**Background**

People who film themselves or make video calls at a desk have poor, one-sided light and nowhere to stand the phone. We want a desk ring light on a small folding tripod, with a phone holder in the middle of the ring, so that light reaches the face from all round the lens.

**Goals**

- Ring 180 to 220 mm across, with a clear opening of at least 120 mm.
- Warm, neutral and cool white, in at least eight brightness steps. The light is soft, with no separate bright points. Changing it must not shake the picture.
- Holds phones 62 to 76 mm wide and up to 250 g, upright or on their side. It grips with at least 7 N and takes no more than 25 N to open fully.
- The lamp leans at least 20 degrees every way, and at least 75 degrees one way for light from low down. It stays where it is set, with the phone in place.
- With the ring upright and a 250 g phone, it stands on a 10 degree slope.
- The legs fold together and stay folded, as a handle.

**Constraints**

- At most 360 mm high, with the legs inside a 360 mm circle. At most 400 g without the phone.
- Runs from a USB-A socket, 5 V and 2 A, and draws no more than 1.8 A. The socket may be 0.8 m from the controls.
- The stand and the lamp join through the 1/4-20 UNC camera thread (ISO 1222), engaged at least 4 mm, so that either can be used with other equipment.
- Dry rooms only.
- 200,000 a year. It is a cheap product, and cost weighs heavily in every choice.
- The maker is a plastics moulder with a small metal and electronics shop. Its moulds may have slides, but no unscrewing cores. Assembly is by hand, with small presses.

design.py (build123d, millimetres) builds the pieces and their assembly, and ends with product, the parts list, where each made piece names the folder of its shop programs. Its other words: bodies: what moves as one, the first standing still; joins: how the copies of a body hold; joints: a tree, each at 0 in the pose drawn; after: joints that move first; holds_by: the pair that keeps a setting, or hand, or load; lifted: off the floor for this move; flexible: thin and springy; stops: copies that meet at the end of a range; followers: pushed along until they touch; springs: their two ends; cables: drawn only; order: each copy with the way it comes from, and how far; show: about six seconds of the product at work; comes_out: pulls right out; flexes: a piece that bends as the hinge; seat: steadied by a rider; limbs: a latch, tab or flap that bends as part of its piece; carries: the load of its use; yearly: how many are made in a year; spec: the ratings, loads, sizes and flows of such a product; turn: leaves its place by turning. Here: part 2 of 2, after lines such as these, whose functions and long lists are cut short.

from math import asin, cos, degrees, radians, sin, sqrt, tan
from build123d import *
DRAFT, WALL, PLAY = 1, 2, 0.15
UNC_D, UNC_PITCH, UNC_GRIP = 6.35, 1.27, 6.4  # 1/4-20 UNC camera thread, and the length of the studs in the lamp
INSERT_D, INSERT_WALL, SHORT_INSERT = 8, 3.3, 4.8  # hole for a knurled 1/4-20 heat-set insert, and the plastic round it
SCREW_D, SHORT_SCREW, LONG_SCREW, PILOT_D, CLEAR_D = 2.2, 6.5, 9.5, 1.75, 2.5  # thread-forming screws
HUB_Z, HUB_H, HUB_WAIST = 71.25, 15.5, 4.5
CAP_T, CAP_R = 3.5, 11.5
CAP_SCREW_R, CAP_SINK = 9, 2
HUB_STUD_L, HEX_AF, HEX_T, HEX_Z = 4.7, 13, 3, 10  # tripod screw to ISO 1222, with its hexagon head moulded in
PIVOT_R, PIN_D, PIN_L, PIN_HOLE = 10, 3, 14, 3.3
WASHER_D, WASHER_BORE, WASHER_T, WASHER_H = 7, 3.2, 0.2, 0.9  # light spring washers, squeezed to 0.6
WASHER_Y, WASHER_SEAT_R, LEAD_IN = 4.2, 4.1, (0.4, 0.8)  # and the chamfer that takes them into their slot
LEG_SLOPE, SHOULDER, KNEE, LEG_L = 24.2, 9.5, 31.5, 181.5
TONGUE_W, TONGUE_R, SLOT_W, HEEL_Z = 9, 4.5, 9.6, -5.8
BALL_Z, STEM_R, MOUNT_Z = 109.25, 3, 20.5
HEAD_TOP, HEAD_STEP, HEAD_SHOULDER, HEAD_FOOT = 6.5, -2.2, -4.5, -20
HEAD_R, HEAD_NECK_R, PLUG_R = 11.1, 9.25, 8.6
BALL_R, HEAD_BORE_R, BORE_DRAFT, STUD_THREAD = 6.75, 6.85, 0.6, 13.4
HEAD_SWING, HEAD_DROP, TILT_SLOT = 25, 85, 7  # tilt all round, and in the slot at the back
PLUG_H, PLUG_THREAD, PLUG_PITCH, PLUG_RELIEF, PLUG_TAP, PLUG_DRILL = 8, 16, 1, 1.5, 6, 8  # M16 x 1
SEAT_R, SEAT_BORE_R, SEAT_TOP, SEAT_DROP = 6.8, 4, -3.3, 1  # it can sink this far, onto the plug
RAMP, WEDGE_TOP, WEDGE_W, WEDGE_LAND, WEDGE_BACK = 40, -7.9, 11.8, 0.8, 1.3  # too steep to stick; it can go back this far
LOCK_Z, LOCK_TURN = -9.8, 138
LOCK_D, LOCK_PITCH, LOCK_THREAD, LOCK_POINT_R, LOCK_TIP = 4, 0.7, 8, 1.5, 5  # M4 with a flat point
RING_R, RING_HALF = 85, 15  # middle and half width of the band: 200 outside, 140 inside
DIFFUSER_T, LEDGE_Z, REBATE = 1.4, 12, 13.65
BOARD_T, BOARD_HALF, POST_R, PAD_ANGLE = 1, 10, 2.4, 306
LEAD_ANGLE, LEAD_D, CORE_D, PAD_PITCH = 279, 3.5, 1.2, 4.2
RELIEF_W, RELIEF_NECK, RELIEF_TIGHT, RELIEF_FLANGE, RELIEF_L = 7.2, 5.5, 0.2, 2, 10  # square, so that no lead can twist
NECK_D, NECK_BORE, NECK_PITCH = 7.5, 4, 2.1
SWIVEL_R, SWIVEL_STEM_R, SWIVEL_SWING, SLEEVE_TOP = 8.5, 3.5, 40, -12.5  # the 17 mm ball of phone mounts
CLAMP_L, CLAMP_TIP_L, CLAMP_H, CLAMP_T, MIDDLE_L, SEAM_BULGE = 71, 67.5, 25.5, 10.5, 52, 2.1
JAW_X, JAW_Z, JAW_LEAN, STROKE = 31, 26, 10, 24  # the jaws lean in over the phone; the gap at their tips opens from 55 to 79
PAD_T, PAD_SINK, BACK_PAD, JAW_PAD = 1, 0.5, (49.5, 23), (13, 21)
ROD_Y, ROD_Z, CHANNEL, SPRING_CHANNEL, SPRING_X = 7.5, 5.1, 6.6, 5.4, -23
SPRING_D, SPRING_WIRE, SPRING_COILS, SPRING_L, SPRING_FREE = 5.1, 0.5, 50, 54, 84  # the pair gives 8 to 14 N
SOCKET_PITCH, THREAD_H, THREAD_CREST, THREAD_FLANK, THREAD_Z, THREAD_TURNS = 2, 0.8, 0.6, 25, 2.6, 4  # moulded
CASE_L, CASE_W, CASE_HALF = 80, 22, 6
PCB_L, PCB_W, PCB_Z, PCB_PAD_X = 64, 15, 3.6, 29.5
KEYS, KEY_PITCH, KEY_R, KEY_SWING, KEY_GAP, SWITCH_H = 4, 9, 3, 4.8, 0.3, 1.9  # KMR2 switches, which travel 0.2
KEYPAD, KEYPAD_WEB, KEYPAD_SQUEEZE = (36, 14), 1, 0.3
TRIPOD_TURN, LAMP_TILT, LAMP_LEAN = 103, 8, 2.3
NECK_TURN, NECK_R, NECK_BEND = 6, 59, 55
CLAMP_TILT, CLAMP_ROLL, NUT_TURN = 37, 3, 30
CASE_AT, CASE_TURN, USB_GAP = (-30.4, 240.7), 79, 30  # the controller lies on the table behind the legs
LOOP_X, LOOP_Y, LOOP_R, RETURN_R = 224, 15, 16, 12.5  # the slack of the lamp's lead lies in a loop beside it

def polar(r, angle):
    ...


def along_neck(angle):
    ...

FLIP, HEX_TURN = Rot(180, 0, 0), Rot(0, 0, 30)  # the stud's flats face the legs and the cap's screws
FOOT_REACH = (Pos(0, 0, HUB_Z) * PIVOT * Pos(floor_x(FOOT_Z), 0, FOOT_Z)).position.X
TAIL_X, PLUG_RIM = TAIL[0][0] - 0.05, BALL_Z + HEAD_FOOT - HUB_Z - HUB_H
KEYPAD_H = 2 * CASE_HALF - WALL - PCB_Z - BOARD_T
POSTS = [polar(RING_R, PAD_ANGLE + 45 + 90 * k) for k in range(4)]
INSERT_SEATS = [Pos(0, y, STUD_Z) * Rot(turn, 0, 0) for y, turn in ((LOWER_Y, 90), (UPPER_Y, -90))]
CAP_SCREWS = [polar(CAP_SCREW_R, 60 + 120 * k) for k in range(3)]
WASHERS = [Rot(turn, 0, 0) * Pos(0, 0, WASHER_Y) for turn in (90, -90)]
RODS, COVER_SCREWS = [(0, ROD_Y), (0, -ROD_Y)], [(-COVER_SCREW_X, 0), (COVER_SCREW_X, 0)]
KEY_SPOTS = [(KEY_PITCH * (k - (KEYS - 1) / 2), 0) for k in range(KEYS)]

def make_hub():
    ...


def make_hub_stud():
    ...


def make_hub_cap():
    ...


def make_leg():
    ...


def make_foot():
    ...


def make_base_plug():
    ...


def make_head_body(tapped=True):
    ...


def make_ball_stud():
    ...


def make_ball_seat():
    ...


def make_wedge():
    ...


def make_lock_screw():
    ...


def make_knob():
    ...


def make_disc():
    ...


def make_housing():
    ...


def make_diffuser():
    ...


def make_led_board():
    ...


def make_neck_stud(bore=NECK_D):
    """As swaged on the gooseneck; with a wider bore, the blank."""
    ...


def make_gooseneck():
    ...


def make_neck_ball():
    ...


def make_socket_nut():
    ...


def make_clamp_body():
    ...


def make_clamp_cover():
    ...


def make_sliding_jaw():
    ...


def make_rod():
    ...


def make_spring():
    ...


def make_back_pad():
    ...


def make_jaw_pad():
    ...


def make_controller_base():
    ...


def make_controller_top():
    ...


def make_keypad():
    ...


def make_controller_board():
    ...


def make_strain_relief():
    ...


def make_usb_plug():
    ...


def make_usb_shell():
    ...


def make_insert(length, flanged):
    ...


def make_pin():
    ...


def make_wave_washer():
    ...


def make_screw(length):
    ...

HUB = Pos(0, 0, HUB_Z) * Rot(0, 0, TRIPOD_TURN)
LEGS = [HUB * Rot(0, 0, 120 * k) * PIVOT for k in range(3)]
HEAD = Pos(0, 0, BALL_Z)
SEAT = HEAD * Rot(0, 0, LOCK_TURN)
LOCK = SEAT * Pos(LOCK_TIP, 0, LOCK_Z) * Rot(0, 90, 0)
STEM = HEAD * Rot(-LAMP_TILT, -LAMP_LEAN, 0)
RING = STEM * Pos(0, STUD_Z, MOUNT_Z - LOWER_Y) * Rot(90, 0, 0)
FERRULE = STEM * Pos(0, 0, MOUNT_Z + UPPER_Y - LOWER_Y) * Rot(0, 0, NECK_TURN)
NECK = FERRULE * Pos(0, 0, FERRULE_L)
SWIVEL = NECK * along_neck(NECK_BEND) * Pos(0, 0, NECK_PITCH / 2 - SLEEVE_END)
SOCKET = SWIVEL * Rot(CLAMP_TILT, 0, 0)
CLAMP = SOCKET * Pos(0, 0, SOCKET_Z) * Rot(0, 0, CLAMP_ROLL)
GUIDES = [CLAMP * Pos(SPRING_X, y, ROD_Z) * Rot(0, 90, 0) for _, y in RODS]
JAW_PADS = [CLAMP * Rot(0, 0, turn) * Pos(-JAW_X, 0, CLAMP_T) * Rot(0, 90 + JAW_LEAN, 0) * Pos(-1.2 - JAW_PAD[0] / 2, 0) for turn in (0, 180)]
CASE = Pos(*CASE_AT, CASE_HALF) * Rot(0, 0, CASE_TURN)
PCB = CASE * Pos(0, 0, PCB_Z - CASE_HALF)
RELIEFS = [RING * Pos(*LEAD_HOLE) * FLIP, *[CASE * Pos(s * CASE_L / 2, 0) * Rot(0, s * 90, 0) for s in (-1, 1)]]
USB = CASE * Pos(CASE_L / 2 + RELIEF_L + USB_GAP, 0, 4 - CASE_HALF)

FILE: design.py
if __name__ == "__main__":
    leg, foot, pin, rod, spring, jaw_pad = make_leg(), make_foot(), make_pin(), make_rod(), make_spring(), make_jaw_pad()
    insert, relief, washer = make_insert(UNC_GRIP, True), make_strain_relief(), make_wave_washer()
    short_screw, long_screw = make_screw(SHORT_SCREW), make_screw(LONG_SCREW)
    assembly = Compound(children=[
        HUB * make_hub(),  # Hub-1
        HUB * Pos(0, 0, -CAP_T) * make_hub_cap(),  # Hub cap-1
        HUB * HEX_TURN * make_hub_stud(),  # Hub stud-1
        *[HUB * Pos(x, y, CAP_SINK - CAP_T) * FLIP * long_screw for x, y in CAP_SCREWS],  # Cap screw
        *[place * leg for place in LEGS],  # Leg
        *[place * Pos(0, PIN_L / 2) * Rot(90, 0, 0) * pin for place in LEGS],  # Pivot pin
        *[place * side * Pos(0, 0, SLOT_W / 2 - WASHER_Y - WASHER_H) * washer for place in LEGS for side in WASHERS],  # Wave washer
        *[Rot(0, 0, TRIPOD_TURN + 120 * k) * Pos(FOOT_REACH, 0) * foot for k in range(3)],  # Foot
        HUB * Pos(0, 0, HUB_H) * make_base_plug(),  # Base plug-1
        HEAD * make_head_body(),  # Head body-1
        SEAT * make_ball_seat(),  # Ball seat-1
        SEAT * make_wedge(),  # Wedge-1
        LOCK * make_lock_screw(),  # Lock screw-1
        LOCK * make_knob(),  # Knob-1
        STEM * make_ball_stud(),  # Ball stud-1
        STEM * Pos(0, 0, MOUNT_Z) * make_disc(),  # Disc-1
        STEM * Pos(0, 0, MOUNT_Z) * make_insert(SHORT_INSERT, False),  # Disc insert-1
        *[RING * place * insert for place in INSERT_SEATS],  # Insert
        RING * make_housing(),  # Housing-1
        RING * Pos(0, 0, LEDGE_Z) * make_led_board(),  # LED board-1
        *[RING * Pos(x, y, LEDGE_Z + BOARD_T) * short_screw for x, y in POSTS],  # Board screw
        RING * make_diffuser(),  # Diffuser-1
        FERRULE * make_neck_stud(),  # Neck stud-1
        NECK * make_gooseneck(),  # Gooseneck-1
        SWIVEL * make_neck_ball(),  # Neck ball-1
        SOCKET * Rot(0, 0, CLAMP_ROLL + NUT_TURN) * make_socket_nut(),  # Socket nut-1
        CLAMP * make_clamp_cover(),  # Clamp cover-1
        CLAMP * make_clamp_body(),  # Clamp body-1
        *[CLAMP * Pos(x, y) * FLIP * short_screw for x, y in COVER_SCREWS],  # Cover screw
        CLAMP * make_sliding_jaw(),  # Sliding jaw-1
        *[place * Pos(0, 0, SPRING_L) * rod for place in GUIDES],  # Rod
        *[place * spring for place in GUIDES],  # Spring
        CLAMP * Pos(0, 0, CLAMP_T - PAD_SINK) * make_back_pad(),  # Back pad-1
        *[place * jaw_pad for place in JAW_PADS],  # Jaw pad
        CASE * make_controller_base(),  # Controller base-1
        PCB * make_controller_board(),  # Controller board-1
        PCB * Pos(0, 0, BOARD_T) * make_keypad(),  # Keypad-1
        CASE * FLIP * make_controller_top(),  # Controller top-1
        *[place * relief for place in RELIEFS],  # Strain relief
        USB * make_usb_plug(),  # USB plug-1
        USB * make_usb_shell(),  # USB shell-1
    ])


def at(place, x=0, y=0, z=0):
    return list((place * Pos(x, y, z)).position)


def way(place, x=0, y=0, z=1):
    return list((place * Pos(x, y, z)).position - place.position)


def copies(name, count):
    return [f"{name}-{k + 1}" for k in range(count)]


def thread(male, d, pitch, start, end):
    return {"male": male, "d": d, "pitch": pitch, "from": [0, 0, start], "to": [0, 0, end]}


def made(name, material, finish="black plastic", **more):
    return {name: {"folder": name.lower().replace(" ", "_"), "material": material, "finish": finish, **more}}


def put(names, direction, travel, **more):
    return {"put": [names] if isinstance(names, str) else names, "from": direction, "travel": travel, **more}


def group(name, first, *steps):
    return {"group": name, "steps": [{"put": [first]}, *steps]}


def core(body, start, end, direction, colour):
    """One core of a lead, from the end of its jacket to its pad."""
    return {"d": CORE_D, "finish": f"{colour} plastic", "through": [[body, *start], [body, end, direction]]}


Z, MINUS_Z, INSIDE = [0, 0, 1], [0, 0, -1], -WALL - RELIEF_FLANGE
UPRIGHT = Vector(way(STEM)).cross(Vector(Z))
LOCK_SLACK, NUT_SLACK, LOCK_OUT = 180, 90, 9 * 360  # degrees that knob and nut are slackened, and that take the knob out
LOCK_HOLE = [[*polar(r, LOCK_TURN), LOCK_Z] for r in (HEAD_R, HEAD_BORE_R)]
BEND = NECK * along_neck(NECK_BEND / 2)
CORES = [(at(place, z=INSIDE), way(place, z=-1)) for place in RELIEFS]  # each jacket ends in its strain relief, which takes the pull
CASE_TIP = CASE_L / 2 + RELIEF_L
LOOP = [(0, LOOP_Y, 0), (CASE_TIP + USB_GAP, LOOP_Y, 0), (LOOP_X, -LOOP_R, 0), (LOOP_X + LOOP_R, 0, 90), (LOOP_X, LOOP_R, 180),  # x, y and heading on the table
        (-CASE_TIP, 2 * RETURN_R, 180), (-CASE_TIP - RETURN_R, RETURN_R, 270)]

product = {
    "name": "Desk ring light with phone clamp and tripod",
    "yearly": 200000,
    "pieces": {
        **made("Hub", "ABS"), **made("Hub cap", "ABS"), **made("Leg", "ABS"), **made("Foot", "rubber", "black rubber"),
        **made("Hub stud", "cold-heading steel C10C", "zinc steel", threads=[thread(True, UNC_D, UNC_PITCH, HUB_H + HUB_STUD_L, HUB_H - 0.5)]),
        **made("Base plug", "aluminium 6061-T6", "black anodised",
               threads=[thread(True, PLUG_THREAD, PLUG_PITCH, PLUG_H, PLUG_RIM + PLUG_RELIEF), thread(False, UNC_D, UNC_PITCH, 0, PLUG_H)]),
        **made("Head body", "zinc", "black paint", threads=[thread(False, PLUG_THREAD, PLUG_PITCH, HEAD_FOOT, HEAD_FOOT + PLUG_TAP),
                                                            {**thread(False, LOCK_D, LOCK_PITCH, 0, 0), "from": LOCK_HOLE[0], "to": LOCK_HOLE[1]}]),
        **made("Ball seat", "acetal (POM)"), **made("Wedge", "zinc", "zinc"), **made("Knob", "ABS"), **made("Disc", "ABS"),

        **made("Lock screw", "cold-heading steel C10C", "zinc steel", threads=[thread(True, LOCK_D, LOCK_PITCH, 0, LOCK_THREAD)]),
        **made("Ball stud", "cold-heading steel C10C", "nickel"),
        **made("Housing", "ABS"), **made("Diffuser", "PC", "opal white plastic"), **made("LED board", "FR4", "white"),
        **made("Neck stud", "cold-heading steel C10C", "blackened steel", set=True), **made("Neck ball", "PA6-GF30"),
        **made("Socket nut", "ABS"), **made("Clamp cover", "acetal (POM)"),
        **made("Clamp body", "ABS"), **made("Sliding jaw", "ABS"),
        **made("Rod", "cold-heading steel C10C", "zinc steel"), **made("Spring", "spring steel", "steel"),
        **made("Back pad", "rubber", "black rubber"), **made("Jaw pad", "rubber", "black rubber"),
        **made("Controller base", "ABS"), **made("Controller top", "ABS"), **made("Controller board", "FR4", "green"),
        **made("Keypad", "silicone", "dark grey rubber"),
        **{name: {"bought": f"{kind} knurled heat-set insert 1/4-20 UNC x {length}, hole {INSERT_D}", "material": "brass", "finish": "brass",
                  "threads": [thread(False, UNC_D, UNC_PITCH, 0, -length)]} for name, kind, length in (("Insert", "flanged", UNC_GRIP), ("Disc insert", "short", SHORT_INSERT))},
        "Pivot pin": {"bought": f"ISO2338 {PIN_D}x{PIN_L}"},
        "Wave washer": {"bought": f"light wave spring washer {WASHER_BORE} x {WASHER_D} x {WASHER_T}, 70 N/mm", "material": "spring steel", "finish": "steel", "flexible": True},
        "Cap screw": {"bought": f"TAPPING {SCREW_D}x{LONG_SCREW}", "finish": "blackened steel"},
        "Board screw": {"bought": f"TAPPING {SCREW_D}x{SHORT_SCREW}"},
        "Cover screw": {"bought": f"TAPPING {SCREW_D}x{SHORT_SCREW}", "finish": "blackened steel"},
        "Gooseneck": {"bought": f"gooseneck tube {NECK_D} x {NECK_BORE}, holds 0.6 N m", "material": "spring steel", "finish": "black paint", "grams": 16},
        "Strain relief": {"bought": f"strain relief, moulded on its {LEAD_D} mm lead", "material": "rubber", "finish": "black rubber"},
        "USB plug": {"bought": "USB-A plug 5 V 2 A, moulded on its lead", "material": "PVC", "finish": "black plastic"},
        "USB shell": {"bought": "USB-A plug 5 V 2 A, moulded on its lead", "material": "steel", "finish": "nickel"},
    },
    "bodies": {
        "stand": ["Hub-1"], **{f"leg {k}": [f"Leg-{k}", f"Foot-{k}"] for k in (1, 2, 3)},
        "knob": ["Knob-1", "Lock screw-1"], "wedge": ["Wedge-1"], "seat": ["Ball seat-1"],
        "lamp": ["Ball stud-1", "Disc-1", "Disc insert-1", *copies("Insert", 2), "Housing-1", "LED board-1", *copies("Board screw", 4), "Diffuser-1", "Strain relief-1",
                 "Neck stud-1", "Gooseneck-1"],
        "neck end": ["Neck ball-1"], "nut": ["Socket nut-1"],
        "clamp": ["Clamp cover-1", "Clamp body-1", *copies("Cover screw", 2), "Back pad-1", "Jaw pad-2", *copies("Spring", 2)],
        "jaw": ["Sliding jaw-1", *copies("Rod", 2), "Jaw pad-1"],
    },
    "joins": [
        *[[f"Foot-{k}", f"Leg-{k}", "glue"] for k in (1, 2, 3)], ["Hub-1", "Hub stud-1", "overmould"], ["Knob-1", "Lock screw-1", "overmould"],
        ["Base plug-1", "Head body-1", "glue"],  # two-part epoxy on the thread, cured before the head meets the ABS hub; the head leaves the tripod in one piece
        ["Disc insert-1", "Disc-1", "press"], ["Insert-1", "Housing-1", "press"], ["Insert-2", "Housing-1", "press"],  # pressed in hot
        ["Diffuser-1", "Housing-1", "snap"], ["Strain relief-1", "Housing-1", "snap"], ["Controller top-1", "Controller base-1", "snap"],
        ["Gooseneck-1", "Neck stud-1", "crimp"], ["Neck ball-1", "Gooseneck-1", "overmould"],
        ["Rod-1", "Sliding jaw-1", "press"], ["Rod-2", "Sliding jaw-1", "press"],  # knurled
        ["Back pad-1", "Clamp body-1", "glue"], ["Jaw pad-1", "Sliding jaw-1", "glue"], ["Jaw pad-2", "Clamp body-1", "glue"],  # self-adhesive
    ],
    "joints": [
        *[{"name": f"fold {k}", "type": "hinge", "on": "stand", "moves": f"leg {k}", "at": at(place), "axis": way(place, 0, 1, 0),
           "range": [0, 90 - LEG_SLOPE], "lifted": True, "holds_by": [f"Wave washer-{2 * k}", f"Leg-{k}"]} for k, place in enumerate(LEGS, 1)],
        {"name": "lock", "type": "screw", "on": "stand", "moves": "knob", "at": at(LOCK), "axis": way(LOCK), "pitch": LOCK_PITCH, "range": [0, LOCK_OUT], "comes_out": True},
        {"name": "wedge", "type": "slide", "on": "stand", "moves": "wedge", "at": at(LOCK), "axis": way(LOCK), "range": [0, WEDGE_BACK]},
        {"name": "seat", "type": "slide", "on": "stand", "moves": "seat", "at": at(HEAD), "axis": Z, "range": [-SEAT_DROP, 0]},
        {"name": "head", "type": "ball", "on": "stand", "moves": "lamp", "at": at(HEAD), "axis": Z, "after": {"lock": LOCK_SLACK}, "holds_by": ["Lock screw-1", "Wedge-1"],
         "range": {"lean": [1 - LAMP_TILT - HEAD_SWING, HEAD_DROP - LAMP_TILT], "tilt": [-21, 25]}},  # it turns all round, with no stop
        {"name": "neck", "type": "hinge", "on": "lamp", "moves": "neck end", "at": at(BEND), "axis": way(BEND, 1, 0, 0), "flexes": "Gooseneck-1",
         "range": [5 - NECK_BEND, 90 - NECK_BEND]},  # any straighter, and the clamp meets the ring
        {"name": "swivel", "type": "ball", "on": "neck end", "moves": "clamp", "at": at(SOCKET), "axis": way(SOCKET), "after": {"nut": -NUT_SLACK},
         "holds_by": ["Clamp cover-1", "Neck ball-1"], "range": {"lean": [CLAMP_TILT - SWIVEL_SWING + 2, CLAMP_TILT + SWIVEL_SWING - 2], "tilt": [-10, 10], "turn": [-180, 180]}},
        {"name": "nut", "type": "screw", "on": "clamp", "moves": "nut", "at": at(SOCKET), "axis": way(SOCKET), "pitch": SOCKET_PITCH, "range": [-NUT_SLACK, 0]},
        {"name": "jaw", "type": "slide", "on": "clamp", "moves": "jaw", "at": at(CLAMP, z=ROD_Z), "axis": way(CLAMP, -1, 0, 0), "range": [0, STROKE]},
    ],
    "stops": [
        *[{"joint": f"fold {k}", "at": angle, "between": [f"Leg-{k}", other]} for k in (1, 2, 3) for angle, other in ((0, "Hub-1"), (0, "Hub cap-1"), (90 - LEG_SLOPE, "Hub cap-1"))],
        {"joint": "seat", "at": -SEAT_DROP, "between": ["Ball seat-1", "Base plug-1"]}, {"joint": "wedge", "at": WEDGE_BACK, "between": ["Wedge-1", "Head body-1"]},
        {"joint": "jaw", "at": 0, "between": ["Sliding jaw-1", "Clamp body-1"]}, {"joint": "jaw", "at": STROKE, "between": ["Rod-1", "Clamp body-1"]},
    ],
    "followers": [{"joint": "wedge", "between": ["Wedge-1", "Lock screw-1"], "toward": 1}, {"joint": "seat", "between": ["Ball seat-1", "Wedge-1"], "toward": -1}],
    "limbs": [{"name": f"key {k}", "of": "Keypad-1", "box": [[x - KEY_R - 0.1, -KEY_R - 0.1, 1], [x + KEY_R + 0.1, KEY_R + 0.1, 2 * CASE_HALF]],
               "at": at(PCB, x, 1 - KEYPAD[1] / 2, BOARD_T + KEYPAD_H), "axis": way(PCB, -1, 0, 0), "range": [0, KEY_SWING]} for k, (x, _) in enumerate(KEY_SPOTS, 1)],
    "springs": [{"copy": f"Spring-{k}", "from": ["clamp", at(place)], "to": ["jaw", at(place, z=SPRING_L)]} for k, place in enumerate(GUIDES, 1)],
    "cables": [  # each lead is 900 long and lies loose; the supply lead is drawn short
        {"d": LEAD_D, "finish": "black rubber", "through": [  # three cores; its slack lets the lamp turn and tilt
            ["lamp", at(RELIEFS[0], z=INSIDE), way(RELIEFS[0])], ["lamp", at(RELIEFS[0], z=RELIEF_L), way(RELIEFS[0])],
            ["stand", [2, 42, 124.75], [-0.1, 0, -1]], ["stand", [0, 44, 91.75], [-0.1, 0.2, -1]],
            ["stand", at(LEGS[0], 70, 0, 11), way(LEGS[0], 1, 0, 0)], ["stand", at(LEGS[0], 156.5, 0, 10), way(LEGS[0], 1, 0, 0)],
            ["stand", at(CASE, -CASE_TIP, RETURN_R, LEAD_D), way(CASE, 1, 0.2, -0.2)],  # over its own loop
            *[["stand", at(CASE, x, y, LEAD_D / 2 - CASE_HALF), way(CASE, *polar(1, heading), 0)] for x, y, heading in LOOP],
            ["stand", at(RELIEFS[1], z=RELIEF_L), way(RELIEFS[1], z=-1)], ["stand", at(RELIEFS[1], z=INSIDE), way(RELIEFS[1], z=-1)]]},
        {"d": LEAD_D, "finish": "black rubber", "through": [  # two cores
            ["stand", at(RELIEFS[2], z=INSIDE), way(RELIEFS[2])], ["stand", at(RELIEFS[2], z=RELIEF_L), way(RELIEFS[2])], ["stand", at(USB, -8), way(USB, 1, 0, 0)]]},
        *[core("lamp", CORES[0], at(RING, *polar(RING_R + k * PAD_PITCH, PAD_ANGLE), LEDGE_Z), way(RING), colour) for k, colour in ((-1, "yellow"), (0, "red"), (1, "white"))],
        *[core("stand", CORES[1], at(PCB, -PCB_PAD_X, k * PAD_PITCH, BOARD_T), MINUS_Z, colour) for k, colour in ((1, "red"), (0, "yellow"), (-1, "white"))],
        *[core("stand", CORES[2], at(PCB, PCB_PAD_X, k * PAD_PITCH / 2, BOARD_T), MINUS_Z, colour) for k, colour in ((1, "red"), (-1, "black"))],
    ],
    "order": [  # threads are screwed, not pushed, and the leads are soldered before each board goes in
        {"put": ["Hub stud-1"]}, put("Hub-1", MINUS_Z, 20),
        *[step for k, place in enumerate(LEGS, 1) for step in (
            group(f"pinned leg {k}", f"Leg-{k}", put(f"Foot-{k}", way(place, z=-1), 12), put(f"Pivot pin-{k}", way(place, 0, 1, 0), 20),
                  *[put(f"Wave washer-{2 * k - 1 + i}", way(place * side), 8) for i, side in enumerate(WASHERS)]),
            put(f"@pinned leg {k}", MINUS_Z, 20))],
        put("Hub cap-1", MINUS_Z, 70), put(copies("Cap screw", 3), MINUS_Z, 15),
        group("ball head", "Head body-1",
              put("Ball stud-1", MINUS_Z, 50, turn={"at": at(HEAD), "axis": list(UPRIGHT.normalized()), "angle": degrees(asin(UPRIGHT.length))}),
              put("Ball seat-1", MINUS_Z, 20), put("Wedge-1", MINUS_Z, 20), put("Base plug-1", MINUS_Z, 10),
              group("wing screw", "Lock screw-1", put("Knob-1", way(LOCK), 10)), put("@wing screw", way(LOCK), 12),
              group("jam nut", "Disc-1", put("Disc insert-1", way(STEM), 10)), put("@jam nut", way(STEM), 15)),
        put("@ball head", Z, 10),
        group("lamp", "Housing-1", put("Insert-1", way(STEM, z=-1), 10), put("Insert-2", way(STEM), 10), put("Strain relief-1", way(RING, z=-1), 10),
              put("LED board-1", way(RING), 10), put(copies("Board screw", 4), way(RING), 12), put("Diffuser-1", way(RING), 10)),
        put("@lamp", way(STEM), 10),
        group("clamp", "Clamp body-1",  # each rod is laid in with its spring and stays by itself; the jaw is then pressed onto the bare tips until it meets the body
              *[step for k in (1, 2) for step in (group(f"sprung rod {k}", f"Rod-{k}", put(f"Spring-{k}", way(GUIDES[0], z=-1), 70)), put(f"@sprung rod {k}", way(CLAMP, z=-1), 15))],
              put("Clamp cover-1", way(CLAMP, z=-1), 10), put(copies("Cover screw", 2), way(CLAMP, z=-1), 10), put("Sliding jaw-1", way(GUIDES[0], z=-1), 15),
              put("Back pad-1", way(CLAMP), 20), put("Jaw pad-1", way(JAW_PADS[0]), 10), put("Jaw pad-2", way(JAW_PADS[1]), 10)),
        group("neck", "Gooseneck-1", put("Neck ball-1", way(SWIVEL), 15), put("Neck stud-1", way(NECK, z=-1), 15)),
        {"put": ["@neck"], "path": [way(STEM, z=8), way(RING, z=40)]},  # it is screwed in straight, and bent afterwards
        put("Socket nut-1", way(SOCKET), 25),
        put("@clamp", way(SOCKET), 15, lead=SOCKET_PITCH, at=at(SOCKET)),
        group("controller", "Controller base-1", put("Controller board-1", Z, 10), put(["Strain relief-2", "Strain relief-3"], Z, 10),
              put("Keypad-1", Z, 10), put("Controller top-1", Z, 10)),
        put("@controller", Z, 20), put(["USB plug-1", "USB shell-1"], Z, 20),  # they lie on the table, held by their leads
    ],
    "show": [
        {"move": {"key 1": KEY_SWING}, "seconds": 0.2}, {"light": True, "seconds": 0.4}, {"move": {"key 1": 0}, "seconds": 0.1},
        {"move": {"jaw": STROKE}, "seconds": 0.9}, {"move": {"jaw": 0}, "seconds": 0.6},
        {"move": {"nut": -NUT_SLACK, "lock": LOCK_SLACK}, "seconds": 0.6}, {"move": {"swivel.turn": 90, "head.lean": -22}, "seconds": 1.2},
        {"move": {"head.turn": 35}, "seconds": 0.8}, {"move": {"swivel.turn": 0, "head.lean": 0, "head.turn": 0}, "seconds": 1.1},
        {"move": {"nut": 0, "lock": 0}, "seconds": 0.6},
    ],
    "carries": [{"on": ["Clamp body-1"], "newtons": 2.5}],
    "spec": {"volts": 5, "watts": 8, "loads": [{"joint": "head.lean", "newton_metres": 0.6}],
             "size": [None, None, 332], "mates": [[copy, "1/4-20"] for copy in ("Hub stud-1", "Insert-1", "Insert-2")]},
}
